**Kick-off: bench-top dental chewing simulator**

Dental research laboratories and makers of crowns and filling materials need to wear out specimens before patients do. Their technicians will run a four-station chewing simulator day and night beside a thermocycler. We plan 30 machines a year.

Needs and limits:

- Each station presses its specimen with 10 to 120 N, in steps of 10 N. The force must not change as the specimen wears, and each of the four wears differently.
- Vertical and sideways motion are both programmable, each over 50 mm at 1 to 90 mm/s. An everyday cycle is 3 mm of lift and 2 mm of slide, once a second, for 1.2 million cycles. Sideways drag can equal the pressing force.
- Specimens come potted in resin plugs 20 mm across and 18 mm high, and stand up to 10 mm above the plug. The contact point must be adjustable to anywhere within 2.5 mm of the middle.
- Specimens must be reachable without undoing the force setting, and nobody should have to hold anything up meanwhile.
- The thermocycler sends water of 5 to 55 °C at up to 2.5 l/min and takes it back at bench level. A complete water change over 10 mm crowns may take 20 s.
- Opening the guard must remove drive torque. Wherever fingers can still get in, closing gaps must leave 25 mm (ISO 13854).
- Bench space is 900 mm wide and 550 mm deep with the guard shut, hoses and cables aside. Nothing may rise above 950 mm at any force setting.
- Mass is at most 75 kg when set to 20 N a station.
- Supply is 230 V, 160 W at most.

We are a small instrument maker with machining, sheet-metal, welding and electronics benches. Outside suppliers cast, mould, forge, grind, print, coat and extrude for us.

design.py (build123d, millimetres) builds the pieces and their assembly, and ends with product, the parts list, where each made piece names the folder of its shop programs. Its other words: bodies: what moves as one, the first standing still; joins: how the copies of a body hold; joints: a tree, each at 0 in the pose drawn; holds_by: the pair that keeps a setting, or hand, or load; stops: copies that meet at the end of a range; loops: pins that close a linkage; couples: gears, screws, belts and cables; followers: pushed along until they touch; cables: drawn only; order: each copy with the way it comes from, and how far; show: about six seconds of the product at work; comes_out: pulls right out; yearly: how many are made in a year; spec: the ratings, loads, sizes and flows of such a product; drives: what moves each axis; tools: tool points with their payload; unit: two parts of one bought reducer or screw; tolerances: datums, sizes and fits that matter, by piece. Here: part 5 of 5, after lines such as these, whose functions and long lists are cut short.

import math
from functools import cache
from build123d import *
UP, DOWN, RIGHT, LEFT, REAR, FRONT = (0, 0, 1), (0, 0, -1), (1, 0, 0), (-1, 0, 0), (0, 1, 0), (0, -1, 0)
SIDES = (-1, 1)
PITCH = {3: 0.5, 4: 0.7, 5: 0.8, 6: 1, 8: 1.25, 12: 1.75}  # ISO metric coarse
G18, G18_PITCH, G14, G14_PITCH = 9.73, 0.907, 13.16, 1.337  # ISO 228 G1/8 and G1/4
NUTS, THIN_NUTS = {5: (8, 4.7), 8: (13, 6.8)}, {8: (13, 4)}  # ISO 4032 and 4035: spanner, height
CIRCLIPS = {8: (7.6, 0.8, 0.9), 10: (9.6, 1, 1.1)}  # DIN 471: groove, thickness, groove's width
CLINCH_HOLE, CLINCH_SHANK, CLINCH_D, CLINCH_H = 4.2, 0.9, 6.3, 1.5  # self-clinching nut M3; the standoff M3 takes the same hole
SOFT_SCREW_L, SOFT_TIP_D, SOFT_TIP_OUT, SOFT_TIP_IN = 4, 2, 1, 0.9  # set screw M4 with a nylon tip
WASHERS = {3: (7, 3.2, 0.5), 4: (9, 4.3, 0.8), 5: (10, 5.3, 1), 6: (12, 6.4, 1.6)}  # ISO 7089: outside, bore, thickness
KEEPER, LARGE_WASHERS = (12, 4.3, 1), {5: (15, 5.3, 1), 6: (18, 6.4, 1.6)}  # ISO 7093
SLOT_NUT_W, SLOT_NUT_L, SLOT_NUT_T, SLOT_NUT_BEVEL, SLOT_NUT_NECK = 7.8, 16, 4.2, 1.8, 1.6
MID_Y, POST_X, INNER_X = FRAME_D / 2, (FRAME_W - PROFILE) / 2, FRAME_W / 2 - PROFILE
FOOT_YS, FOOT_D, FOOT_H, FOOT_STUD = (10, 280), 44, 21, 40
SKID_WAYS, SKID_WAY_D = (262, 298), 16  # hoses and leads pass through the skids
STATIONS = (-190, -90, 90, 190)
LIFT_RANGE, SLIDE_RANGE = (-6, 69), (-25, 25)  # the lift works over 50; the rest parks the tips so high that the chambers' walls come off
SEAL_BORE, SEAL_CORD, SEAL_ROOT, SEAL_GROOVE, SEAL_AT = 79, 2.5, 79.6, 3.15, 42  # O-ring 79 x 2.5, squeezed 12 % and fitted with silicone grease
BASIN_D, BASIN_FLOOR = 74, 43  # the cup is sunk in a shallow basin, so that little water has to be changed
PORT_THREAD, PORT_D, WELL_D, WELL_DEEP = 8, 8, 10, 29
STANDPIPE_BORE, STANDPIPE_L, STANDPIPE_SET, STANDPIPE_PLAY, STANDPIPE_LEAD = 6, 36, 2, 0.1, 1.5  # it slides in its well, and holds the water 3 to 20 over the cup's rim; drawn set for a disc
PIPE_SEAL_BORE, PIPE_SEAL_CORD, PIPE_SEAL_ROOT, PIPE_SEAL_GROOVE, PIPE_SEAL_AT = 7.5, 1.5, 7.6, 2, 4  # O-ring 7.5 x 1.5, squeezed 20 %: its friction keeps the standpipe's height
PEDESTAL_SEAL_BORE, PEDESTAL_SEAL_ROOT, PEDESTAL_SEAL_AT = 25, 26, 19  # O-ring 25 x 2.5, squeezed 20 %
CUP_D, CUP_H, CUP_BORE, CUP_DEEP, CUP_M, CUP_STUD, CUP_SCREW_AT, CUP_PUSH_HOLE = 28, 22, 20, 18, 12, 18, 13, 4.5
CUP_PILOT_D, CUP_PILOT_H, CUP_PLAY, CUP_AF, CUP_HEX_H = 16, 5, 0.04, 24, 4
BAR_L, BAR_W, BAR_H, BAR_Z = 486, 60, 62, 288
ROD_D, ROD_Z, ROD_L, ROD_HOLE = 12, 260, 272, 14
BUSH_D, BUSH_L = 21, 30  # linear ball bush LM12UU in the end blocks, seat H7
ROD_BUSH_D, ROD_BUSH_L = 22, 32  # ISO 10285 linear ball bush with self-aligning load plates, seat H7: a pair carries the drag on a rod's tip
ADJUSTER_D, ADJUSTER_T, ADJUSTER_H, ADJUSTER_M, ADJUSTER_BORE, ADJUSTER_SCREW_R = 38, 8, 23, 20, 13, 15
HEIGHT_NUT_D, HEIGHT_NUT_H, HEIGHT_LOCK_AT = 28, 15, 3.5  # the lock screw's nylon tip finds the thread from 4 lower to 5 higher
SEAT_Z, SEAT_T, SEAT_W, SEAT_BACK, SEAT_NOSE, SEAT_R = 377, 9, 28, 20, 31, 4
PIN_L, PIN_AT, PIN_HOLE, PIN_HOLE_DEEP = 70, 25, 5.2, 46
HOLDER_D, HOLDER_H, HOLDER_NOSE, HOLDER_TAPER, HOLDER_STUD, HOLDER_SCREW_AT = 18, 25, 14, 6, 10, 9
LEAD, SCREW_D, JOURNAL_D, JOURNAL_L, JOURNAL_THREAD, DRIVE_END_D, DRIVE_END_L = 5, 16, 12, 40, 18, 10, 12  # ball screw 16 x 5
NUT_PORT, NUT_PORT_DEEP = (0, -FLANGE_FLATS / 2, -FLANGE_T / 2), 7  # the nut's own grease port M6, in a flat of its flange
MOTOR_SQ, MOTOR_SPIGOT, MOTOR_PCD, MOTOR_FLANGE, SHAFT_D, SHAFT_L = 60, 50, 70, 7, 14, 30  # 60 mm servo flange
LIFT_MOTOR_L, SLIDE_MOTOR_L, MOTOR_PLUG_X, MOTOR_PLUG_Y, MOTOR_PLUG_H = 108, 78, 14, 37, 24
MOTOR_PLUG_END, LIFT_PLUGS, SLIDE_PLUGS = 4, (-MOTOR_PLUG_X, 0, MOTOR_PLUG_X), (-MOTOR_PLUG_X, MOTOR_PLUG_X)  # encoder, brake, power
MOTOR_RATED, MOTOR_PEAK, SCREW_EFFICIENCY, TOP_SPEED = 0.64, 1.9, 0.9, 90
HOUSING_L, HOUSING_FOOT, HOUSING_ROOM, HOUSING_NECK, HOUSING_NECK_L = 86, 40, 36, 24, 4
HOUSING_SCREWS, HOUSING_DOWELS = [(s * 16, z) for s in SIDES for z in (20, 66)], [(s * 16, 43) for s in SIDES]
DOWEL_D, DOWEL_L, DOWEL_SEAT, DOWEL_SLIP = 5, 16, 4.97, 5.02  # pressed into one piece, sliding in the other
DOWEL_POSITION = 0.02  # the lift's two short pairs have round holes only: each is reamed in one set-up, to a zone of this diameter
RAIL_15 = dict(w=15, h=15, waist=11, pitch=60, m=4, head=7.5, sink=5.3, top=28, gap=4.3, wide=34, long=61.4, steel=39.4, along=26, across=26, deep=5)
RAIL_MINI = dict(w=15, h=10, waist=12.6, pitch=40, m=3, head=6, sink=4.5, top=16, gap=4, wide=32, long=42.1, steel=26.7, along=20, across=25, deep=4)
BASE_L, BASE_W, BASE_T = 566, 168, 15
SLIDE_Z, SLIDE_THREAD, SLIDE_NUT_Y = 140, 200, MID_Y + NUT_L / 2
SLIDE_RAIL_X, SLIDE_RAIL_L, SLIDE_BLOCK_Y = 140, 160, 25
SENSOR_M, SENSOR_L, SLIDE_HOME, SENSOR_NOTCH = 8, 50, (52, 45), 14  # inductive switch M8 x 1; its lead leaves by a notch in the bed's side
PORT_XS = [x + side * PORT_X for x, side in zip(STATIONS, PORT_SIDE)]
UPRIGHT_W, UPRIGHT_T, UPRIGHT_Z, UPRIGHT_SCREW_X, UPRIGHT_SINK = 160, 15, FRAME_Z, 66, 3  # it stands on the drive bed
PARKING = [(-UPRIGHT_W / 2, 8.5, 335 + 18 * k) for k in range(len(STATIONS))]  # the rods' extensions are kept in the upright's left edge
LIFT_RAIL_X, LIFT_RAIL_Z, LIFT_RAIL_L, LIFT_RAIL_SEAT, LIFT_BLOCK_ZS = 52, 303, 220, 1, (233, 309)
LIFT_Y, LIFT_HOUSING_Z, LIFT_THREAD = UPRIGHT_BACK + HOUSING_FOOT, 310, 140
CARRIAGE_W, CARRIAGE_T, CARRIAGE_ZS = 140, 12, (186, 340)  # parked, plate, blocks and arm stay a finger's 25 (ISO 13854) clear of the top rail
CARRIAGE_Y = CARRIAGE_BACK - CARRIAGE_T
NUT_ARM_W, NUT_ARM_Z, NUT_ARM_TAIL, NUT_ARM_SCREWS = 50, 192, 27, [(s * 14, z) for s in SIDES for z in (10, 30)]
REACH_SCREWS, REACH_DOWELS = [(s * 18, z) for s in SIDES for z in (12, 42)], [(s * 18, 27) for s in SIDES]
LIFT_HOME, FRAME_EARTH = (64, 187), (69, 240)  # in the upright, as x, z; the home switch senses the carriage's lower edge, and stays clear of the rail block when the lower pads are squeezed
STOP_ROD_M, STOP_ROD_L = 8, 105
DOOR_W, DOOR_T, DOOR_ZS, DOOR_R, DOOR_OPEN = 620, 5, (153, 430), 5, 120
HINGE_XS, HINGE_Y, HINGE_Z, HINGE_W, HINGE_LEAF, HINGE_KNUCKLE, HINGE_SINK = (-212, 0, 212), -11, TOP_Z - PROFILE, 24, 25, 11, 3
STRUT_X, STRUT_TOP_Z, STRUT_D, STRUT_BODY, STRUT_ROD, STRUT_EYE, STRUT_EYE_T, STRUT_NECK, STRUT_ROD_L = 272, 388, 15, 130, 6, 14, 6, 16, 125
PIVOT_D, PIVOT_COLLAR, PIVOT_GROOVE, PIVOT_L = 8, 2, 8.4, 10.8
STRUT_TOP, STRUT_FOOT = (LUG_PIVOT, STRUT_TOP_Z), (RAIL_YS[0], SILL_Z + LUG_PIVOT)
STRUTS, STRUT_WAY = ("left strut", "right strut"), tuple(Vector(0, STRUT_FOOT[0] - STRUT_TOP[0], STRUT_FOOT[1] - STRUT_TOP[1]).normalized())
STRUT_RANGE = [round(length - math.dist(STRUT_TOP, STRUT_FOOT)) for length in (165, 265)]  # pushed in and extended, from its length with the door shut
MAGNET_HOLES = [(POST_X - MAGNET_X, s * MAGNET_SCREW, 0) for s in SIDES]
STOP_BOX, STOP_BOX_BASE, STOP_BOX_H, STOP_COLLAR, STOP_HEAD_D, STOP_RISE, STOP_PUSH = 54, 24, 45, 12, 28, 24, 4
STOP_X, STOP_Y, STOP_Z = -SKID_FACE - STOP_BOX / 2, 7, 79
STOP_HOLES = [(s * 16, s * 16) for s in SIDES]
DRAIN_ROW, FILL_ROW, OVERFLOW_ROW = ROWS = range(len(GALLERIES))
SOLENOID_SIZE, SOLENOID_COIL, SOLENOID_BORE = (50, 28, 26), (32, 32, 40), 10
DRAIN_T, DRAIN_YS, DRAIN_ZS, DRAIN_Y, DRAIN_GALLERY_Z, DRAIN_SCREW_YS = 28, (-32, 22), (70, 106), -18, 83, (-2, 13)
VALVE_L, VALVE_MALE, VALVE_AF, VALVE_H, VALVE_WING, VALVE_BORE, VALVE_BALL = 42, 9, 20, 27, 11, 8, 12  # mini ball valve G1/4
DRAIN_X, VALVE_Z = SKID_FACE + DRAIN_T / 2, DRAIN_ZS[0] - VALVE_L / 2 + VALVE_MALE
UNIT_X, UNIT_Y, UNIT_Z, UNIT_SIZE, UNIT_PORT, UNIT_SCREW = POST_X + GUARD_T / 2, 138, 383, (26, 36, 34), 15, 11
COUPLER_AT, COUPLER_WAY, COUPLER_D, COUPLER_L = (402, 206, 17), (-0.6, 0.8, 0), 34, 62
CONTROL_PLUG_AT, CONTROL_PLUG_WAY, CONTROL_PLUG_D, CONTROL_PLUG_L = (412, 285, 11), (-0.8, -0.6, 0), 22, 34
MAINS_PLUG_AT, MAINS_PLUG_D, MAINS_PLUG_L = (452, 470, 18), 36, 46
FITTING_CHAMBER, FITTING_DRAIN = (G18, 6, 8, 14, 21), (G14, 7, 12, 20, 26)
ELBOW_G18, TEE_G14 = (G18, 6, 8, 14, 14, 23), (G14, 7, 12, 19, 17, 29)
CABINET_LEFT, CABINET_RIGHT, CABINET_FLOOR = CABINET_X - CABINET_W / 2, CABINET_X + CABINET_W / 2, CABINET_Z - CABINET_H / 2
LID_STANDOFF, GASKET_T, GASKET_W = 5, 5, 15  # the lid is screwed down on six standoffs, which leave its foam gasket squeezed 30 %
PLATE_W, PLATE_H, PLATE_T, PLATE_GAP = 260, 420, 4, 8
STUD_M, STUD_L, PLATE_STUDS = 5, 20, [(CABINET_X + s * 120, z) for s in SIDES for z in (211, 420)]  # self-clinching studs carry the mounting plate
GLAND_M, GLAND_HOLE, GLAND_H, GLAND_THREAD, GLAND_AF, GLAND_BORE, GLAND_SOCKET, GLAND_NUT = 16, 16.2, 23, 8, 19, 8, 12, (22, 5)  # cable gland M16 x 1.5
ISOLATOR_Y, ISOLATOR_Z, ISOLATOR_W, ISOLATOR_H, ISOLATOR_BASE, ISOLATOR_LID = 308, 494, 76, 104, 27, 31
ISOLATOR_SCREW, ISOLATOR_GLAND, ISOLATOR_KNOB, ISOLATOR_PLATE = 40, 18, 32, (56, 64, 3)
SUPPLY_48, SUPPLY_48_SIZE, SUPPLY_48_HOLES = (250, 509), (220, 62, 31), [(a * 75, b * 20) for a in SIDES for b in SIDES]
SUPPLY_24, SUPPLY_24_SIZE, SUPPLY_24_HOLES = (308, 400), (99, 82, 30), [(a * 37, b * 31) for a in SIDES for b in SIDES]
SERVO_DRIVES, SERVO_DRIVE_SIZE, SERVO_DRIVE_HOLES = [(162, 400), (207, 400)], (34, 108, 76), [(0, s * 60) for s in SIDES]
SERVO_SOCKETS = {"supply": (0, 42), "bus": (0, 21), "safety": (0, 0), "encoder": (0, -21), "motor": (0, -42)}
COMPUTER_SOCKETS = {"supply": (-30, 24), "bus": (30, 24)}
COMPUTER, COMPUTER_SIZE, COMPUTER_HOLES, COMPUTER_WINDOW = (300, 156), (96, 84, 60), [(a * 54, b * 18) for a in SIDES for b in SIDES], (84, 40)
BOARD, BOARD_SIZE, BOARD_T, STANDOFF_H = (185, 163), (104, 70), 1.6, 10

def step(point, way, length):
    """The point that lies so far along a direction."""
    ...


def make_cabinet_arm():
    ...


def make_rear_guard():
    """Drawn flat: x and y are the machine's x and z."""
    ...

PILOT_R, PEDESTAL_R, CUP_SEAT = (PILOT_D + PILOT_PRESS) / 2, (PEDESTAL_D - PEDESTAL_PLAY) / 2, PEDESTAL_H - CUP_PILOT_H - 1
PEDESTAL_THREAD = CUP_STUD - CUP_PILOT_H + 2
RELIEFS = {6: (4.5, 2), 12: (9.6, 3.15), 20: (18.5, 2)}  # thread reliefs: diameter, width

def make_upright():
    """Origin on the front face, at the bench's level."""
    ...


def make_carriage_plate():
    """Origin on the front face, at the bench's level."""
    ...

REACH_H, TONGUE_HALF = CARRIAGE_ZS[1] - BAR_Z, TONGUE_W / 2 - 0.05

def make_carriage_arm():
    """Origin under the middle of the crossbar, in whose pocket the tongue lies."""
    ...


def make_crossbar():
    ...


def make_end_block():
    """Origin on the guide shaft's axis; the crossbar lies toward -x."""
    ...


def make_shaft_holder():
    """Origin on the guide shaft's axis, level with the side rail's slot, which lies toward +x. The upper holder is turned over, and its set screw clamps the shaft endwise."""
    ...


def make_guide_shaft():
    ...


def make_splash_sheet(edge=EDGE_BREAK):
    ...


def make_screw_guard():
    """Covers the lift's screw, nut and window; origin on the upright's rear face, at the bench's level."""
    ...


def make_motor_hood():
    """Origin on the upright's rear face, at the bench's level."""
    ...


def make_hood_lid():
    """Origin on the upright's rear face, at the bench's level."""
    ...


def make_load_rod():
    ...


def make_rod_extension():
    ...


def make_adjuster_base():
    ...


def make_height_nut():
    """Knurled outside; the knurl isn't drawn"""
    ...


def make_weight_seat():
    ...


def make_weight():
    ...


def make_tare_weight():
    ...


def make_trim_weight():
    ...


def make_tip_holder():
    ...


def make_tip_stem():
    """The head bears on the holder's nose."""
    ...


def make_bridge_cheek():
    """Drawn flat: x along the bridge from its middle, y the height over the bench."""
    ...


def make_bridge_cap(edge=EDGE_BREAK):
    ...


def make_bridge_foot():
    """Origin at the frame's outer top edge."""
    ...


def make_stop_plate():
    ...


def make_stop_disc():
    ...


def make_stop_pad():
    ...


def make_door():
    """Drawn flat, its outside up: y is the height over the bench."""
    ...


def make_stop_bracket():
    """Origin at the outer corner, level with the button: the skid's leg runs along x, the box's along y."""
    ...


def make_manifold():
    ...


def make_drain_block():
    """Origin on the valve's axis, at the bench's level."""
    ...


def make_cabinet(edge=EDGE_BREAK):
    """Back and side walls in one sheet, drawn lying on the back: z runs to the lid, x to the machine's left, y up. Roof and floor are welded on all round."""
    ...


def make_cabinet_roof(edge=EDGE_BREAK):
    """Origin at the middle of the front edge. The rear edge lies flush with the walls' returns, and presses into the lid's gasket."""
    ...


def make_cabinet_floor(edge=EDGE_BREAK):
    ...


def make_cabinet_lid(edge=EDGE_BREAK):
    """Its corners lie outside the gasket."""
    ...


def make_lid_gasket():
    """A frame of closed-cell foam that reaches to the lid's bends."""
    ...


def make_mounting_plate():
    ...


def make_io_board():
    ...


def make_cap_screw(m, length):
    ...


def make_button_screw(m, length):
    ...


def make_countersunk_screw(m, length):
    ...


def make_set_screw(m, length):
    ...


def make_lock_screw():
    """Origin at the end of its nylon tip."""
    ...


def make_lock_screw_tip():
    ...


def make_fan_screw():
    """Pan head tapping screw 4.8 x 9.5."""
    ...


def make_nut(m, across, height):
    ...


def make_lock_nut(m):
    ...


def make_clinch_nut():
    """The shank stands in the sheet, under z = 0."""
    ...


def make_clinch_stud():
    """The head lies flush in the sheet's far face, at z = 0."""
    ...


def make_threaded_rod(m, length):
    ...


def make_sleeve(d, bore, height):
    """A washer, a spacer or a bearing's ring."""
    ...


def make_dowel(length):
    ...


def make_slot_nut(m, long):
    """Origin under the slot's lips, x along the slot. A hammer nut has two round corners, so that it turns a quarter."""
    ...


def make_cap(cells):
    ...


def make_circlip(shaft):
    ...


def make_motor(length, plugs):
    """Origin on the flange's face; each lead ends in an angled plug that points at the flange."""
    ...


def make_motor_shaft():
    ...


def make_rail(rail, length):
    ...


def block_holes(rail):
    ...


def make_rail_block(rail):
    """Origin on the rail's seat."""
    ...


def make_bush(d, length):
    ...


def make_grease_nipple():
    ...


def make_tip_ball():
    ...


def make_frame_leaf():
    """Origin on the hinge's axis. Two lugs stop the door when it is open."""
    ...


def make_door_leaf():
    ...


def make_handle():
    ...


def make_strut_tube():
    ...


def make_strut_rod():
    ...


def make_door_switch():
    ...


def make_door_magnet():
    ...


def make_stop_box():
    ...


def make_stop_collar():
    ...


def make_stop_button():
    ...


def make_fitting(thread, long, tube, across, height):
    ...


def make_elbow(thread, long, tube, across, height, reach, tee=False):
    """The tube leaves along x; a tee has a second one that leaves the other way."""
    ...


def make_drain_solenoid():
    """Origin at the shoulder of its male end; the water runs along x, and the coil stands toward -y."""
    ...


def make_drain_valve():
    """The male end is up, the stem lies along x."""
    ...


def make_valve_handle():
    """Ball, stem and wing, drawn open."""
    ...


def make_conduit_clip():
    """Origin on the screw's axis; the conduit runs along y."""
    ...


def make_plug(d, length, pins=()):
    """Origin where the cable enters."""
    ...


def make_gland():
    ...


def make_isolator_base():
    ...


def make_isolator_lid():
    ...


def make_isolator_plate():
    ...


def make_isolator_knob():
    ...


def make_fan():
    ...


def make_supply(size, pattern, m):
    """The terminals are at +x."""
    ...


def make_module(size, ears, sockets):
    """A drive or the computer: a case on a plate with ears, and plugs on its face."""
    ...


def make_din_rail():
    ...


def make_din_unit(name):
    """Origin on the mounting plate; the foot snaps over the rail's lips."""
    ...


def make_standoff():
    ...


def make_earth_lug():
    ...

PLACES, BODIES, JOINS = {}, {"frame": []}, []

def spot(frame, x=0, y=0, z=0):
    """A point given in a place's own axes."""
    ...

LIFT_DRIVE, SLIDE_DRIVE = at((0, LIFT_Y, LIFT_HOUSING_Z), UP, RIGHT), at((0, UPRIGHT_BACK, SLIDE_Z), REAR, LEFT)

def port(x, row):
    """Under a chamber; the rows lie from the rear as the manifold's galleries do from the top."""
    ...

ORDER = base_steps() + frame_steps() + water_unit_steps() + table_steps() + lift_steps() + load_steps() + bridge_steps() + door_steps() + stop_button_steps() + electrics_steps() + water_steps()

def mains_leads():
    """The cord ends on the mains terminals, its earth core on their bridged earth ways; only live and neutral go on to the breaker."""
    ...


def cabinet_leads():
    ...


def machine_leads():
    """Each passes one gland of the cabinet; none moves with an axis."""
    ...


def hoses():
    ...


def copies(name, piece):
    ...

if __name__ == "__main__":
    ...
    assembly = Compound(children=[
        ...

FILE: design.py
        *copies("Carriage arm", make_carriage_arm()),  # Carriage arm
        *copies("Carriage plate", make_carriage_plate()),  # Carriage plate
        *copies("Upright", make_upright()),  # Upright
        *copies("Lift rail", make_rail(RAIL_15, LIFT_RAIL_L)),  # Lift rail
        *copies("Lift block", make_rail_block(RAIL_15)),  # Lift block
        *copies("Splash sheet", make_splash_sheet()),  # Splash sheet
        *copies("Slide motor", make_motor(SLIDE_MOTOR_L, SLIDE_PLUGS)),  # Slide motor
        *copies("Slide motor shaft", make_motor_shaft()),  # Slide motor shaft
        *copies("Toothed washer", make_sleeve(*WASHERS[5])),  # Toothed washer
        *copies("Earth lug", make_earth_lug()),  # Earth lug
        *copies("Motor hood", make_motor_hood()),  # Motor hood
        *copies("Screw guard", make_screw_guard()),  # Screw guard
        *copies("Hood lid", make_hood_lid()),  # Hood lid
        *copies("Rear guard", make_rear_guard()),  # Rear guard
        *copies("Crossbar", make_crossbar()),  # Crossbar
        *copies("Rod bush", make_bush(ROD_BUSH_D, ROD_BUSH_L)),  # Rod bush
        *copies("Ball bush", make_bush(BUSH_D, BUSH_L)),  # Ball bush
        *copies("Adjuster base", make_adjuster_base()),  # Adjuster base
        *copies("Height nut", make_height_nut()),  # Height nut
        *copies("Lock screw", make_lock_screw()),  # Lock screw
        *copies("Lock screw tip", make_lock_screw_tip()),  # Lock screw tip
        *copies("End block", make_end_block()),  # End block
        *copies("Keeper washer", make_sleeve(*KEEPER)),  # Keeper washer
        *copies("Grease nipple", make_grease_nipple()),  # Grease nipple
        *copies("Load rod", make_load_rod()),  # Load rod
        *copies("Rod extension", make_rod_extension()),  # Rod extension
        *copies("Tip stem", make_tip_stem()),  # Tip stem
        *copies("Tip holder", make_tip_holder()),  # Tip holder
        *copies("Tip ball", make_tip_ball()),  # Tip ball
        *copies("Weight seat", make_weight_seat()),  # Weight seat
        *copies("Shaft holder", make_shaft_holder()),  # Shaft holder
        *copies("Guide shaft", make_guide_shaft()),  # Guide shaft
        *copies("Tare weight", make_tare_weight()),  # Tare weight
        *copies("Trim weight", make_trim_weight()),  # Trim weight
        *copies("Weight", make_weight()),  # Weight
        *copies("Bridge foot", make_bridge_foot()),  # Bridge foot
        *copies("Threaded rod M8x105", make_threaded_rod(STOP_ROD_M, STOP_ROD_L)),  # Threaded rod M8x105
        *copies("Stop disc", make_stop_disc()),  # Stop disc
        *copies("Post cap", make_cap(1)),  # Post cap
        *copies("Bridge cheek", make_bridge_cheek()),  # Bridge cheek
        *copies("Stop plate", make_stop_plate()),  # Stop plate
        *copies("Stop pad", make_stop_pad()),  # Stop pad
        *copies("Bridge cap", make_bridge_cap()),  # Bridge cap
        *copies("Door", make_door()),  # Door
        *copies("Hinge frame leaf", make_frame_leaf()),  # Hinge frame leaf
        *copies("Hinge door leaf", make_door_leaf()),  # Hinge door leaf
        *copies("Handle", make_handle()),  # Handle
        *copies("Door magnet", make_door_magnet()),  # Door magnet
        *copies("Gas spring tube", make_strut_tube()),  # Gas spring tube
        *copies("Gas spring rod", make_strut_rod()),  # Gas spring rod
        *copies("Circlip 8", make_circlip(PIVOT_D)),  # Circlip 8
        *copies("Door switch", make_door_switch()),  # Door switch
        *copies("Stop box", make_stop_box()),  # Stop box
        *copies("Stop collar", make_stop_collar()),  # Stop collar
        *copies("Stop button", make_stop_button()),  # Stop button
        *copies("Stop bracket", make_stop_bracket()),  # Stop bracket
        *copies("Gland", make_gland()),  # Gland
        *copies("Manifold", make_manifold()),  # Manifold
        *copies("Drain fitting", make_fitting(*FITTING_DRAIN)),  # Drain fitting
        *copies("Drain solenoid", make_drain_solenoid()),  # Drain solenoid
        *copies("Drain block", make_drain_block()),  # Drain block
        *copies("Drain valve", make_drain_valve()),  # Drain valve
        *copies("Valve handle", make_valve_handle()),  # Valve handle
        *copies("Drain tee", make_elbow(*TEE_G14, tee=True)),  # Drain tee
        *copies("Conduit clip", make_conduit_clip()),  # Conduit clip
        *copies("Cabinet arm", make_cabinet_arm()),  # Cabinet arm
        *copies("Isolator knob", make_isolator_knob()),  # Isolator knob
        *copies("Cabinet", make_cabinet()),  # Cabinet
        *copies("Cabinet floor", make_cabinet_floor()),  # Cabinet floor
        *copies("Cabinet roof", make_cabinet_roof()),  # Cabinet roof
        *copies("Isolator base", make_isolator_base()),  # Isolator base
        *copies("Isolator lid", make_isolator_lid()),  # Isolator lid
        *copies("Isolator plate", make_isolator_plate()),  # Isolator plate
        *copies("Gland nut", make_nut(GLAND_M, *GLAND_NUT)),  # Gland nut
        *copies("Plate spacer", make_sleeve(*WASHERS[STUD_M][:2], PLATE_GAP)),  # Plate spacer
        *copies("DIN rail", make_din_rail()),  # DIN rail
        *copies("Mounting plate", make_mounting_plate()),  # Mounting plate
        *copies("Circuit breaker", make_din_unit("Circuit breaker")),  # Circuit breaker
        *copies("Mains filter", make_din_unit("Mains filter")),  # Mains filter
        *copies("Mains terminals", make_din_unit("Mains terminals")),  # Mains terminals
        *copies("Terminal block", make_din_unit("Terminal block")),  # Terminal block
        *copies("Safety relay", make_din_unit("Safety relay")),  # Safety relay
        *copies("Motion controller", make_din_unit("Motion controller")),  # Motion controller
        *copies("Supply 48 V", make_supply(SUPPLY_48_SIZE, SUPPLY_48_HOLES, 4)),  # Supply 48 V
        *copies("Supply 24 V", make_supply(SUPPLY_24_SIZE, SUPPLY_24_HOLES, 3)),  # Supply 24 V
        *copies("Servo drive", make_module(SERVO_DRIVE_SIZE, SERVO_DRIVE_HOLES, SERVO_SOCKETS)),  # Servo drive
        *copies("Computer", make_module(COMPUTER_SIZE, COMPUTER_HOLES, COMPUTER_SOCKETS)),  # Computer
        *copies("Standoff", make_standoff()),  # Standoff
        *copies("IO board", make_io_board()),  # IO board
        *copies("Cabinet lid", make_cabinet_lid()),  # Cabinet lid
        *copies("Lid gasket", make_lid_gasket()),  # Lid gasket
        *copies("Fan", make_fan()),  # Fan
        *copies("Fan screw", make_fan_screw()),  # Fan screw
        *copies("Water coupler", make_plug(COUPLER_D, COUPLER_L)),  # Water coupler
        *copies("Control plug", make_plug(CONTROL_PLUG_D, CONTROL_PLUG_L)),  # Control plug
        *copies("Mains plug", make_plug(MAINS_PLUG_D, MAINS_PLUG_L, (-9.5, 9.5))),  # Mains plug
        *copies("Button screw M3x6", make_button_screw(3, 6)),  # Button screw M3x6
        *copies("Button screw M3x12", make_button_screw(3, 12)),  # Button screw M3x12
        *copies("Button screw M4x6", make_button_screw(4, 6)),  # Button screw M4x6
        *copies("Button screw M4x8", make_button_screw(4, 8)),  # Button screw M4x8
        *copies("Button screw M4x10", make_button_screw(4, 10)),  # Button screw M4x10
        *copies("Button screw M4x12", make_button_screw(4, 12)),  # Button screw M4x12
        *copies("Button screw M5x8", make_button_screw(5, 8)),  # Button screw M5x8
        *copies("Button screw M5x10", make_button_screw(5, 10)),  # Button screw M5x10
        *copies("Button screw M5x12", make_button_screw(5, 12)),  # Button screw M5x12
        *copies("Button screw M5x16", make_button_screw(5, 16)),  # Button screw M5x16
        *copies("Button screw M5x20", make_button_screw(5, 20)),  # Button screw M5x20
        *copies("Button screw M8x20", make_button_screw(8, 20)),  # Button screw M8x20
        *copies("Button screw M8x25", make_button_screw(8, 25)),  # Button screw M8x25
        *copies("Cap screw M3x12", make_cap_screw(3, 12)),  # Cap screw M3x12
        *copies("Cap screw M4x16", make_cap_screw(4, 16)),  # Cap screw M4x16
        *copies("Cap screw M4x20", make_cap_screw(4, 20)),  # Cap screw M4x20
        *copies("Cap screw M4x25", make_cap_screw(4, 25)),  # Cap screw M4x25
        *copies("Cap screw M5x16", make_cap_screw(5, 16)),  # Cap screw M5x16
        *copies("Cap screw M5x25", make_cap_screw(5, 25)),  # Cap screw M5x25
        *copies("Cap screw M5x35", make_cap_screw(5, 35)),  # Cap screw M5x35
        *copies("Cap screw M5x60", make_cap_screw(5, 60)),  # Cap screw M5x60
        *copies("Cap screw M6x10", make_cap_screw(6, 10)),  # Cap screw M6x10
        *copies("Cap screw M6x12", make_cap_screw(6, 12)),  # Cap screw M6x12
        *copies("Cap screw M6x16", make_cap_screw(6, 16)),  # Cap screw M6x16
        *copies("Cap screw M6x20", make_cap_screw(6, 20)),  # Cap screw M6x20
        *copies("Cap screw M6x25", make_cap_screw(6, 25)),  # Cap screw M6x25
        *copies("Cap screw M6x30", make_cap_screw(6, 30)),  # Cap screw M6x30
        *copies("Cap screw M6x40", make_cap_screw(6, 40)),  # Cap screw M6x40
        *copies("Cap screw M6x50", make_cap_screw(6, 50)),  # Cap screw M6x50
        *copies("Clinch nut M3", make_clinch_nut()),  # Clinch nut M3
        *copies("Clinch standoff M3x5", make_sleeve(CLINCH_HOLE, 3, LID_STANDOFF)),  # Clinch standoff M3x5
        *copies("Clinch stud M5x20", make_clinch_stud()),  # Clinch stud M5x20
        *copies("Countersunk screw M3x16", make_countersunk_screw(3, 16)),  # Countersunk screw M3x16
        *copies("Countersunk screw M4x12", make_countersunk_screw(4, 12)),  # Countersunk screw M4x12
        *copies("Dowel 5x16", make_dowel(DOWEL_L)),  # Dowel 5x16
        *copies("Dowel 5x70", make_dowel(PIN_L)),  # Dowel 5x70
        *copies("Hammer nut M5", make_slot_nut(5, SLOT_NUT_W)),  # Hammer nut M5
        *copies("Hammer nut M6", make_slot_nut(6, SLOT_NUT_W)),  # Hammer nut M6
        *copies("Large washer M5", make_sleeve(*LARGE_WASHERS[5])),  # Large washer M5
        *copies("Large washer M6", make_sleeve(*LARGE_WASHERS[6])),  # Large washer M6
        *copies("Lock nut M5", make_lock_nut(5)),  # Lock nut M5
        *copies("Lock nut M6", make_lock_nut(6)),  # Lock nut M6
        *copies("Lock nut M12x1", make_lock_nut(12)),  # Lock nut M12x1
        *copies("Nut M5", make_nut(5, *NUTS[5])),  # Nut M5
        *copies("Nut M8", make_nut(8, *NUTS[8])),  # Nut M8
        *copies("Set screw M4x4", make_set_screw(4, 4)),  # Set screw M4x4
        *copies("Set screw M4x5", make_set_screw(4, 5)),  # Set screw M4x5
        *copies("Set screw M5x10", make_set_screw(5, 10)),  # Set screw M5x10
        *copies("Slot nut M8", make_slot_nut(8, SLOT_NUT_L)),  # Slot nut M8
        *copies("Thin nut M8x1", make_nut(8, *THIN_NUTS[8])),  # Thin nut M8x1
        *copies("Washer M3", make_sleeve(*WASHERS[3])),  # Washer M3
        *copies("Washer M4", make_sleeve(*WASHERS[4])),  # Washer M4
        *copies("Washer M6", make_sleeve(*WASHERS[6])),  # Washer M6
    ])


# ================================================================ the product
def thread(d, start, end, pitch=None, male=False):
    return {"male": male, "d": d, "pitch": pitch or PITCH[d], "from": list(start), "to": list(end)}


def axial(d, start, end, pitch=None, male=False):
    return thread(d, (0, 0, start), (0, 0, end), pitch, male)


def made(names, material, finish, *threads):
    return {name: {"folder": name.lower().replace(" ", "_"), "material": material, "finish": finish, **({"threads": list(threads)} if threads else {})} for name in names.split(", ")}


def bought(name, material, finish, grams, *threads):
    return {"bought": name, "material": material, "finish": finish, "grams": grams, **({"threads": list(threads)} if threads else {})}


def blind(m, points, way, depth):
    return [thread(m, p, step(p, way, depth)) for p in points]


def dowel_pair(places, y, inward, side):
    """Two holes at x, z in the face at y. The datums are that face, the first hole and the side face at this x."""
    first, second = (step((x, y, z), inward, DOWEL_L / 4) for x, z in places)
    return {"general": "ISO 2768-mK", "datums": [(0, y, first[2]), first, (side, *first[1:])],
            "features": [{"at": point, "size": "H7", "position": DOWEL_POSITION} for point in (first, second)]}


def fitting(name, grams, size):
    return bought(name, "brass", "nickel", grams, axial(size[0], 0, -size[1], {G18: G18_PITCH, G14: G14_PITCH}.get(size[0]), True))


STANDARDS = {"Cap screw": "ISO4762", "Button screw": "ISO7380", "Countersunk screw": "ISO10642", "Set screw": "ISO4026", "Nut": "ISO4032", "Thin nut": "ISO4035", "Lock nut": "ISO10511", "Clinch nut": "CLINCH", "Clinch standoff": "STANDOFF", "Clinch stud": "STUD", "Threaded rod": "ROD", "Washer": "ISO7089", "Dowel": "ISO2338"}
ALUMINIUM, EXTRUDED, STAINLESS, BRASS, ACETAL = "aluminium 6061-T6", "aluminium 6063-T6", "stainless steel 303", "brass C360", "acetal (POM)"
NYLON, BEARING_STEEL, RUSTLESS = ("PA6", "black plastic"), ("bearing steel", "ground steel"), ("stainless steel 420", "stainless steel")
SHAFT = "hardened shaft steel", "chrome"  # sold hard-chromed and ground to h6 over the chrome; the shop leaves that face as it is
LIFT_MOTOR, SLIDE_MOTOR = (f"brushless servo motor 60 mm, 48 V 200 W, 0.64 N m, with 17-bit encoder{brake}" for brake in (" and 24 V spring brake", ""))
LIFT_SCREW, SLIDE_SCREW = (f"ball screw and nut 16 x 5, thread {length} long, 13.5 kN, grease port M6 in the flange's flat{coat}" for length, coat in ((LIFT_THREAD, ""), (SLIDE_THREAD, ", chromed against rust")))
LIFT_GUIDE = f"profile rail and carriage 15, standard, {LIFT_RAIL_L} long, with oil reservoir"
SLIDE_GUIDE = f"stainless profile rail and carriage miniature 15, standard, {SLIDE_RAIL_L} long, with oil reservoir, 4.61 kN"
ANGULAR, FOOT, HINGE, SPRING = "angular contact ball bearing 7001-2RS, 12 x 28 x 8", "levelling foot M8 x 40, base 44, 200 kg", "polyamide hinge for profile 30, with stop at 120 degrees", "gas spring with eyes 6/15, stroke 100, length 265, 40 N"
STOP, VALVE, UNIT, ISOLATOR = "emergency stop station 54 x 54, 2 NC, 24 V", "small ball valve G1/4 with a black wing handle, 15 bar", "water unit G1/8: filter, flow regulator up to 2.5 l/min and solenoid valve 24 V 5 W, closed at rest", "enclosed mains isolator, 2 poles and a through terminal for the earth, 230 V 16 A"
LOCK_SCREW, GREASE_PORT = "set screw with nylon tip M4 x 4, socket 2", thread(6, NUT_PORT, step(NUT_PORT, REAR, NUT_PORT_DEEP))
FORCE = 2 * math.pi * SCREW_EFFICIENCY / LEAD * 1000  # newtons for each N m of the motor

PIECES = {
    **made("Post, Front sill, Rear sill, Side sill, Top rail, Side rail, Guide column, Skid, Cabinet arm, Base bracket, Stop bracket", EXTRUDED, "aluminium"),
    **made("Lower guard, Left guard, Right guard, Rear guard, Door", "PC", "clear"),
    **made("Drive housing, Drive bed, Rail riser, Screw support, Nut block, Nut arm, Carriage plate, End block, Shaft holder, Bridge foot, Stop plate, Manifold, Drain block", ALUMINIUM, "aluminium"),
    **made("Base plate", ALUMINIUM, "aluminium", thread(SENSOR_M, (*SLIDE_HOME, BASE_T), (*SLIDE_HOME, 0), 1)),
    **made("Table, Carriage arm", ALUMINIUM, "#26282a aluminium"),
    **made("Upright", ALUMINIUM, "#26282a aluminium", thread(SENSOR_M, (LIFT_HOME[0], 0, LIFT_HOME[1]), (LIFT_HOME[0], UPRIGHT_T, LIFT_HOME[1]), 1), *blind(6, PARKING, RIGHT, HOLDER_STUD + 2)),
    **made("Crossbar", ALUMINIUM, "#26282a aluminium", axial(STOP_ROD_M, BAR_H, BAR_H - 16)),
    **made("Bridge cheek", "aluminium 5052-H32", "#26282a aluminium"),
    **made("Rod extension", STAINLESS, "stainless steel", axial(6, -RELIEFS[6][1], -HOLDER_STUD, male=True)),
    **made("Bearing cover, Bearing spacer, Weight seat, Tip stem, Standpipe, Nozzle, Strut pivot, Stop disc", STAINLESS, "stainless steel"),
    **made("Bridge cap, Strut lug", "stainless steel 304", "stainless steel"),
    **made("Lift fitting plate, Slide fitting plate", "stainless steel 430", "ground steel"),
    **made("Guide shaft", *SHAFT),
    **made("Load rod", *SHAFT, axial(6, 0, HOLDER_STUD + 2), axial(6, ROD_L, ROD_L - HOLDER_STUD - 2)),
    **made("Weight, Tare weight, Trim weight", BRASS, "brass"),
    **made("Adjuster base", BRASS, "brass", axial(ADJUSTER_M, ADJUSTER_H, ADJUSTER_T + RELIEFS[ADJUSTER_M][1], 1, True)),
    **made("Height nut", BRASS, "brass", axial(ADJUSTER_M, 0, HEIGHT_NUT_H, 1)),
    **made("Tip holder", BRASS, "brass", axial(6, HOLDER_H + HOLDER_STUD, HOLDER_H + RELIEFS[6][1], male=True)),
    **made("Chamber base, Slot liner", ACETAL, "white plastic"),
    **made("Pedestal", "phosphor bronze", "bronze", axial(CUP_M, CUP_SEAT, CUP_SEAT - PEDESTAL_THREAD)),
    **made("Specimen cup", STAINLESS, "stainless steel", axial(CUP_M, -CUP_PILOT_H - RELIEFS[CUP_M][1], -CUP_STUD, male=True)),
    **made("Chamber wall", "acrylic", "clear"),
    **made("Splash sheet, Motor hood, Hood lid, Screw guard", "steel DC01", "black paint"),
    **made("Cabinet, Cabinet floor, Cabinet roof, Cabinet lid", "steel DC01", "#c3c9c8 paint"),
    **made("Lid gasket", "foam", "black rubber"),
    **made("Mounting plate", "aluminium 5052-H32", "aluminium"),
    **made("Stop pad", "rubber NBR", "black rubber"),
    **made("IO board", "FR4", "green plastic"),
    **{name: {"bought": f"{STANDARDS[name.rpartition(' ')[0]]} {name.split()[-1]}", **({} if "Dowel" in name else {"finish": "zinc steel"})} for name in PLACES if name.rpartition(" ")[0] in STANDARDS and name[-1].isdigit()},
    **{f"Set screw {size}": {"bought": f"ISO4026 {size}", "material": "stainless steel", "finish": "stainless steel"} for size in ("M4x4", "M4x5")},
    **{f"Hammer nut M{m}": bought(f"hammer nut for profile 30, slot 8, M{m}, steel", "mild steel", "zinc steel", 3.2, axial(m, SLOT_NUT_NECK, -SLOT_NUT_T)) for m in (5, 6)},
    "Lock screw": bought(LOCK_SCREW, "steel, 45H", "black steel", 0.17, axial(4, SOFT_TIP_OUT, SOFT_SCREW_L, male=True)),
    "Lock screw tip": bought(LOCK_SCREW, "PA66", "white plastic", 0.01),
    "Slot nut M8": bought("sliding nut for profile 30, slot 8, M8, steel", "mild steel", "zinc steel", 9, axial(8, SLOT_NUT_NECK, -SLOT_NUT_T)),
    "Keeper washer": bought("large washer ISO7093 M4, 12 x 1, zinc steel", "mild steel", "zinc steel", 0.8),
    **{f"Large washer M{m}": bought(f"large washer ISO7093 M{m}, {d} x {t}, zinc steel", "mild steel", "zinc steel", grams) for (m, (d, _, t)), grams in zip(LARGE_WASHERS.items(), (1.2, 2.8))},
    "Post cap": bought("cover cap for profile 30 x 30", *NYLON, 3),
    "Skid cap": bought("cover cap for profile 30 x 60", *NYLON, 6),
    "Cable bush": bought(f"nylon cable bush for a {SKID_WAY_D} mm hole, 30 long", *NYLON, 2.5),
    "Foot stud": bought(FOOT, "zinc steel", "zinc steel", 25, axial(8, FOOT_H, FOOT_H + FOOT_STUD, male=True)),
    "Foot base": bought(FOOT, *NYLON, 9),
    "Lift motor": bought(LIFT_MOTOR, "aluminium", "black paint", 1330),
    "Lift motor shaft": bought(LIFT_MOTOR, "steel C45", "bright steel", 72),
    "Slide motor": bought(SLIDE_MOTOR, "aluminium", "black paint", 930),
    "Slide motor shaft": bought(SLIDE_MOTOR, "steel C45", "bright steel", 72),
    "Coupling": bought("bellows coupling with clamp hubs 30 x 35, bores 10 and 14, 4.5 N m", "aluminium", "aluminium", 45),
    "Lift screw": bought(LIFT_SCREW, *BEARING_STEEL, 240, axial(JOURNAL_D, -JOURNAL_L, JOURNAL_THREAD - JOURNAL_L, 1, True)),
    "Slide screw": bought(SLIDE_SCREW, "bearing steel", "chrome", 335, axial(JOURNAL_D, -JOURNAL_L, JOURNAL_THREAD - JOURNAL_L, 1, True)),
    "Lift nut": bought(LIFT_SCREW, *BEARING_STEEL, 220, GREASE_PORT),
    "Slide nut": bought(SLIDE_SCREW, "bearing steel", "chrome", 220, GREASE_PORT),
    "Fixed bearing outer ring": bought(ANGULAR, *BEARING_STEEL, 15),
    "Fixed bearing inner ring": bought(ANGULAR, *BEARING_STEEL, 7),
    "Floating bearing outer ring": {"bought": "BEARING 6900"},
    "Floating bearing inner ring": {"bought": "BEARING 6900"},
    **{f"Circlip {d}": {**bought(f"shaft circlip DIN 471 {d} x {t}, groove {root} x {width}", "spring steel", "blackened steel", 0.04 * d * t), "flexible": True} for d, (root, t, width) in CIRCLIPS.items()},
    "Lift rail": bought(LIFT_GUIDE, *BEARING_STEEL, 320),
    "Lift block": bought(LIFT_GUIDE, *BEARING_STEEL, 180, *blind(4, block_holes(RAIL_15), DOWN, RAIL_15["deep"])),
    "Slide rail": bought(SLIDE_GUIDE, *RUSTLESS, 170),
    "Slide block": bought(SLIDE_GUIDE, *RUSTLESS, 59, *blind(3, block_holes(RAIL_MINI), DOWN, RAIL_MINI["deep"])),
    "Ball bush": bought("stainless linear ball bush 12 x 21 x 30 with seals and grease hole, 410 N", "stainless steel", "stainless steel", 32),
    "Rod bush": bought("corrosion-resistant linear ball bush ISO 10285 12 x 22 x 32 with self-aligning load plates, seals and grease hole, 1020 N, 1290 N static", "stainless steel", "stainless steel", 21),
    "Buffer": bought("polyurethane buffer 15 x 20 M4, 90 Shore A, 280 N/mm, one stud 10 mm", "TPU", "black rubber", 7, axial(4, 0, -10, male=True)),
    "Home switch": bought("inductive proximity switch M8 x 1, 24 V, PNP, 2 mm on all metals", "stainless steel", "nickel", 14, axial(SENSOR_M, 0, -SENSOR_L, 1, True)),
    "Grease nipple": bought("brass grease nipple M6", "brass", "brass", 3, axial(6, 0, -5.5, male=True)),
    "Tip ball": bought("alumina ball 5 mm", "ceramic", "white plastic", 0.3),
    "Specimen": bought("test specimen, potted in resin", "acrylic", "#e8dcc0 plastic", 6),
    **{name: {"bought": f"ORING {bore}x{cord}", "material": "rubber EPDM"} for name, bore, cord in (("Seal", SEAL_BORE, SEAL_CORD), ("Pedestal seal", PEDESTAL_SEAL_BORE, SEAL_CORD), ("Standpipe seal", PIPE_SEAL_BORE, PIPE_SEAL_CORD))},
    "Hinge frame leaf": bought(HINGE, *NYLON, 11),
    "Hinge door leaf": bought(HINGE, *NYLON, 5),
    "Handle": bought("bow handle, polyamide, 112 between the screws", *NYLON, 34),
    "Gas spring tube": bought(SPRING, "mild steel S235", "black paint", 70),
    "Gas spring rod": bought(SPRING, "steel C35", "chrome", 36),
    "Door switch": bought("coded magnetic safety switch, 24 V, two channels", *NYLON, 55),
    "Door magnet": bought("coded magnet for a safety switch", *NYLON, 18, *blind(3, MAGNET_HOLES, UP, 9)),
    "Stop box": bought(STOP, "PC", "#e6cf12 plastic", 90, *blind(4, [(x, y, 0) for x, y in STOP_HOLES], UP, 10), axial(GLAND_M, 0, GLAND_SOCKET, 1.5)),
    "Stop collar": bought(STOP, *NYLON, 8),
    "Stop button": bought(STOP, "PA6", "#d23a28 plastic", 10),
    "Chamber fitting": fitting("push-in fitting G1/8, 8 mm tube, straight, with a hexagon socket, 10 bar", 15, FITTING_CHAMBER),
    "Drain fitting": fitting("push-in fitting G1/4, 12 mm tube, straight, 10 bar", 36, FITTING_DRAIN),
    "Supply elbow": fitting("push-in elbow G1/8, 8 mm tube, 10 bar", 24, ELBOW_G18),
    "Drain tee": fitting("push-in tee with a G1/4 branch, 12 mm tubes, 10 bar", 68, TEE_G14),
    "Drain solenoid": bought("direct-acting solenoid valve for water, 2 ways, open at rest, bore 10, Kv 1.9, 0 to 0.5 bar, G1/4, 24 V 8 W, IP65", "brass", "nickel", 380,
                             thread(G14, (0, 0, 0), (-FITTING_DRAIN[1], 0, 0), G14_PITCH, True), thread(G14, (SOLENOID_SIZE[0], 0, 0), (SOLENOID_SIZE[0] - PORT_THREAD - 1, 0, 0), G14_PITCH)),
    "Drain valve": bought(VALVE, "brass", "nickel", 62, axial(G14, VALVE_L / 2, VALVE_L / 2 - VALVE_MALE, G14_PITCH, True), axial(G14, -VALVE_L / 2, VALVE_MALE - VALVE_L / 2, G14_PITCH)),
    "Valve handle": bought(VALVE, *NYLON, 5),
    "Water unit": bought(UNIT, "brass", "nickel", 210, *blind(4, [(0, 0, s * UNIT_SCREW) for s in SIDES], RIGHT, 9), *[thread(G18, (UNIT_PORT, s * UNIT_SIZE[1] / 2, 0), (UNIT_PORT, s * (UNIT_SIZE[1] / 2 - 8), 0), G18_PITCH) for s in SIDES]),
    "Valve coil": bought(UNIT, *NYLON, 70),
    "Throttle knob": bought(UNIT, "PA6", "#d23a28 plastic", 4),
    "Filter bowl": bought(UNIT, "stainless steel", "stainless steel", 45),
    "Conduit clip": bought("conduit clip 20 mm, polyamide, M5", *NYLON, 6),
    "Water coupler": bought("quick coupler for the thermocycler's water line", *NYLON, 70),
    "Control plug": bought("circular plug, 7 poles, for the thermocycler", "PA6", "white plastic", 18),
    "Mains plug": bought("mains plug with earth, 230 V 16 A", "PVC", "black plastic", 45),
    "Gland": bought("black nylon cable gland M16 x 1.5 for cables of 4 to 8 mm", *NYLON, 6.5, axial(GLAND_M, 0, -GLAND_THREAD, 1.5, True)),
    "Gland nut": bought("locknut M16 x 1.5, nylon", *NYLON, 1.3, axial(GLAND_M, 0, GLAND_NUT[1], 1.5)),
    "Isolator base": bought(ISOLATOR, "PC", "black plastic", 190, *blind(4, [(0, s * ISOLATOR_SCREW, 0) for s in SIDES], UP, 10),
                            *[thread(GLAND_M, (s * ISOLATOR_GLAND, -ISOLATOR_H / 2, ISOLATOR_BASE / 2), (s * ISOLATOR_GLAND, GLAND_SOCKET - ISOLATOR_H / 2, ISOLATOR_BASE / 2), 1.5) for s in SIDES]),
    "Isolator lid": bought(ISOLATOR, "PC", "#d5d8d2 plastic", 70),
    "Isolator plate": bought(ISOLATOR, "PC", "#e6cf12 plastic", 8),
    "Isolator knob": bought(ISOLATOR, "PA6", "#a8241c plastic", 12),
    "Earth lug": bought("ring terminal M5, 2.5 to 6 mm2", "copper", "tin", 1.2),
    "Plate spacer": bought("aluminium round spacer M5 x 8, plain, outside 10", "aluminium", "aluminium", 1.2),
    "Standoff": bought("brass hexagon spacer M3 x 10 with a 6 mm stud", "brass", "nickel", 2.2, axial(3, 0, -6, male=True), axial(3, STANDOFF_H, STANDOFF_H - 7)),
    "DIN rail": bought("mounting rail EN 60715 TH35 x 7.5", "galvanised steel", "zinc steel", 82),
    "Circuit breaker": bought("circuit breaker with 30 mA residual-current trip, 2 poles, 230 V, C 6 A, clips on a rail", "PA6", "white plastic", 220),
    "Mains filter": bought("mains filter 230 V 6 A, clips on a rail", "aluminium", "aluminium", 180),
    "Mains terminals": bought("two-tier terminal block with end plates, 230 V, 3 live, 3 neutral and 7 bridged earth ways, 2.5 mm2, clips on a rail", "PA6", "grey plastic", 150),
    "Terminal block": bought("terminal block for 24 V, two bridged sets of 3 ways, 2.5 mm2, clips on a rail", "PA6", "#27408b plastic", 60),
    "Safety relay": bought("safety relay 24 V 2 W, two channels, four contacts of 6 A, clips on a rail", "PA6", "#e6cf12 plastic", 190),
    "Motion controller": bought("motion controller 24 V 5 W, two axes, clips on a rail", "PA6", "grey plastic", 240),
    "Supply 48 V": bought("enclosed power supply 48 V 350 W, 7.3 A, 220 x 62 x 31", "aluminium", "aluminium", 680, *blind(4, [(x, y, 0) for x, y in SUPPLY_48_HOLES], UP, 4)),
    "Supply 24 V": bought("enclosed power supply 24 V 50 W, 2.2 A, 99 x 82 x 30", "aluminium", "aluminium", 230, *blind(3, [(x, y, 0) for x, y in SUPPLY_24_HOLES], UP, 2)),
    "Servo drive": bought("servo drive 48 V, 6 A, 18 A peak, with braking resistor and safe torque off", "aluminium", "dark grey paint", 330),
    "Computer": bought("fanless box computer 24 V 15 W", "aluminium", "dark grey paint", 620),
    "Fan screw": {"bought": "TAPPING 4.8x9.5"},
    "Toothed washer": bought("toothed lock washer DIN 6798 A M5", "spring steel", "zinc steel", 0.4),
    "Fan": bought("axial fan 60 x 60 x 25, 24 V 2 W, 38 m3/h", "PBT", "black plastic", 64),
}

# the tips land 3 mm down; the bar goes 2 mm further, the table slides, the bar picks the rods up, and the table returns
STROKE = [{"move": {"lift": -5}, "seconds": 0.4}, {"move": {"slide": 3}, "seconds": 0.3}, {"move": {"lift": 0}, "seconds": 0.3}, {"move": {"slide": 0}, "seconds": 0.2}]
RODS = range(1, len(STATIONS) + 1)

product = {
    "name": "Dental chewing simulator, four stations, two servo axes",
    "yearly": 30,
    "pieces": PIECES,
    "bodies": BODIES,
    "joins": JOINS,
    "joints": [
        {"name": "lift", "type": "slide", "on": "frame", "moves": "crossbar", "at": [0, LIFT_Y, NUT_ARM_Z], "axis": UP, "range": LIFT_RANGE},
        {"name": "slide", "type": "slide", "on": "frame", "moves": "table", "at": [0, MID_Y, SLIDE_Z], "axis": REAR, "range": SLIDE_RANGE},
        {"name": "lift rotor", "type": "hinge", "on": "frame", "moves": "lift rotor", "at": spot(LIFT_DRIVE), "axis": UP},
        {"name": "slide rotor", "type": "hinge", "on": "frame", "moves": "slide rotor", "at": spot(SLIDE_DRIVE), "axis": REAR},
        *[{"name": f"rod {k}", "type": "slide", "on": "crossbar", "moves": f"rod {k}", "at": [x, MID_Y, BAR_Z + BAR_H / 2], "axis": UP, "range": [0, BAR_Z - ROD_Z]} for k, x in zip(RODS, STATIONS)],
        *[{"name": f"standpipe {k}", "type": "slide", "on": "table", "moves": f"standpipe {k}", "at": step(port(x, OVERFLOW_ROW), UP, BASIN_FLOOR), "axis": UP, "range": [-STANDPIPE_SET, WELL_DEEP],
           "comes_out": True, "holds_by": [f"Standpipe seal-{k}", f"Chamber base-{k}"]} for k, x in zip(RODS, PORT_XS)],
        {"name": "door", "type": "hinge", "on": "frame", "moves": "door", "at": [0, HINGE_Y, HINGE_Z], "axis": LEFT, "range": [0, DOOR_OPEN], "holds_by": ["Gas spring tube-1", "Gas spring rod-1"]},
        {"name": "drain", "type": "hinge", "on": "frame", "moves": "valve handle", "at": [DRAIN_X, DRAIN_Y, VALVE_Z], "axis": LEFT, "range": [0, 90], "holds_by": ["Valve handle-1", "Drain valve-1"]},
        {"name": "stop", "type": "slide", "on": "frame", "moves": "stop button", "at": [STOP_X, STOP_Y - STOP_BOX_H, STOP_Z], "axis": REAR, "range": [0, STOP_PUSH], "holds_by": ["Stop button-1", "Stop collar-1"]},
        {"name": "isolator", "type": "hinge", "on": "frame", "moves": "isolator knob", "at": [CABINET_RIGHT + ISOLATOR_BASE + ISOLATOR_LID, ISOLATOR_Y, ISOLATOR_Z], "axis": RIGHT, "range": [0, 90], "holds_by": ["Isolator knob-1", "Isolator plate-1"]},
        *[{"name": f"{name} swing", "type": "hinge", "on": "door", "moves": f"{name} tube", "at": [s * STRUT_X, *STRUT_TOP], "axis": RIGHT} for s, name in zip(SIDES, STRUTS)],
        *[{"name": f"{name} stroke", "type": "slide", "on": f"{name} tube", "moves": f"{name} rod", "at": [s * STRUT_X, *STRUT_TOP], "axis": STRUT_WAY, "range": STRUT_RANGE} for s, name in zip(SIDES, STRUTS)],
    ],
    "loops": [{"between": [f"{name} rod", "frame"], "at": [s * STRUT_X, *STRUT_FOOT], "axis": RIGHT} for s, name in zip(SIDES, STRUTS)],
    "stops": [
        *[{"joint": "lift", "at": LIFT_RANGE[0], "between": [f"End block-{k}", f"Stop pad-{k}"]} for k in (1, 2)],
        {"joint": "lift", "at": LIFT_RANGE[1], "between": ["Stop disc-1", "Stop pad-3"]},
        *[{"joint": "slide", "at": end, "between": ["Nut block-1", f"Buffer-{k}"]} for k, end in zip((1, 3), SLIDE_RANGE)],
        *[{"joint": f"rod {k}", "at": 0, "between": [f"Weight seat-{k}", f"Height nut-{k}"]} for k in RODS],
        *[{"joint": f"rod {k}", "at": BAR_Z - ROD_Z, "between": [f"Tip holder-{k}", "Crossbar-1"]} for k in RODS],
        *[{"joint": f"standpipe {k}", "at": -STANDPIPE_SET, "between": [f"Standpipe-{k}", f"Chamber base-{k}"]} for k in RODS],
        {"joint": "door", "at": 0, "between": ["Door-1", "Front sill-1"]},
        {"joint": "door", "at": DOOR_OPEN, "between": ["Hinge door leaf-2", "Hinge frame leaf-2"]},
    ],
    "couples": [{"follows": f"{axis.lower()} rotor", "drive": axis.lower(), "ratio": -360 / LEAD, "between": [f"{axis} screw-1", f"{axis} nut-1"], "unit": True} for axis in ("Lift", "Slide")],
    "followers": [{"joint": f"rod {k}", "between": [f"Tip ball-{k}", f"Specimen-{k}"], "toward": -1} for k in RODS],
    "drives": [{"joint": axis.lower(), "by": [f"{axis} motor-1", f"{axis} motor shaft-1"], "rated": round(MOTOR_RATED * FORCE), "peak": round(MOTOR_PEAK * FORCE), "speed": TOP_SPEED, "brake": axis == "Lift"} for axis in ("Lift", "Slide")],
    # each station is drawn with 20 N, and takes further discs of the same weight: the bare rod holds four (50 N), and with its extension screwed on, eleven (120 N); forty more come boxed with each machine
    "tools": [{"on": f"Weight seat-{k}", "at": [x, MID_Y, SEAT_Z + SEAT_T], "payload_kg": 10.2} for k, x in zip(RODS, STATIONS)],
    # 230 V, 160 W: mains plug, isolator, inlet ways of the mains terminals, 6 A breaker with 30 mA trip, filter, outlet ways, both supplies; the 24 V has a terminal block of its own
    # earth: the cord's core passes the isolator unswitched to the mains terminals, and goes from there, each on a clamp of its own, to filter, supplies, the stud in the cabinet's floor, the lid and the frame
    # 48 V, 7.3 A from the large supply: two servo drives of 6 A, 18 A peak; each feeds its motor (5.5 A, 16 A for two seconds) by an orange lead of 4 x 0.75 mm2
    # encoders: a green lead from each motor to its drive; the drives hang on the motion controller's bus, and that on the computer
    # 24 V, 2.2 A from the small supply, by the terminals: computer 0.6 A, motion controller 0.2 A, safety relay 0.1 A, I/O board 1 A
    # I/O board: reads both home switches, feeds the fan (0.08 A), switches the fill valve (0.2 A), the drain solenoid (0.33 A) and the lift's brake (0.3 A)
    # stop button and door switch: two channels each to the safety relay, whose contacts take torque off both drives and open the leads of the brake and the fill valve; it is reset at the computer, through the motion controller
    # thermocycler: a control lead from the motion controller to the plug on the bench
    # water in: coupler, filter, flow regulator (2.5 l/min at most), fill valve, the manifold's middle gallery, nozzles
    # water out: floor drains, upper gallery, drain solenoid, ball valve, tee, and the clear hose back to the thermocycler, 2.1 l/min; the solenoid is shut to flood the specimens, and opened to empty the chambers
    # overflow: standpipes, lower gallery and a hose that joins at the tee, past both valves; it passes 3.0 l/min before a chamber brims
    "cables": mains_leads() + cabinet_leads() + machine_leads() + hoses(),
    "order": ORDER,
    "tolerances": {
        "Drive housing": dowel_pair(HOUSING_DOWELS, -HOUSING_FOOT, REAR, MOTOR_SQ / 2),
        "Upright": dowel_pair([(x, LIFT_HOUSING_Z + z) for x, z in HOUSING_DOWELS], UPRIGHT_T, FRONT, UPRIGHT_W / 2),
        "Carriage arm": dowel_pair(REACH_DOWELS, CARRIAGE_Y - MID_Y, FRONT, TONGUE_HALF),
        "Carriage plate": dowel_pair([(x, BAR_Z + z) for x, z in REACH_DOWELS], 0, REAR, CARRIAGE_W / 2),
    },
    # the door's switch takes torque off the drives, so the axes park before it opens
    "show": STROKE * 3 + [{"move": {"lift": LIFT_RANGE[1]}, "seconds": 1.2}, {"move": {"slide": SLIDE_RANGE[0]}, "seconds": 0.5}, {"move": {"door": DOOR_OPEN}, "seconds": 0.9},
                          {"move": {"door": 0}, "seconds": 0.9}, {"move": {"slide": 0}, "seconds": 0.5}, {"move": {"lift": 0}, "seconds": 1.2}],
    "spec": {
        "grams": 64000,
        "volts": 230,
        "watts": 160,
        "flows": [{"of": "water", "bar": 1, "in": [DRAIN_X, DRAIN_YS[1] + 4, DRAIN_GALLERY_Z], "out": [DRAIN_X, DRAIN_Y, VALVE_Z - VALVE_L / 2 - 4], "open": {"drain": 0}, "shut": {"drain": 90}, "bore": 7}],
    },
}
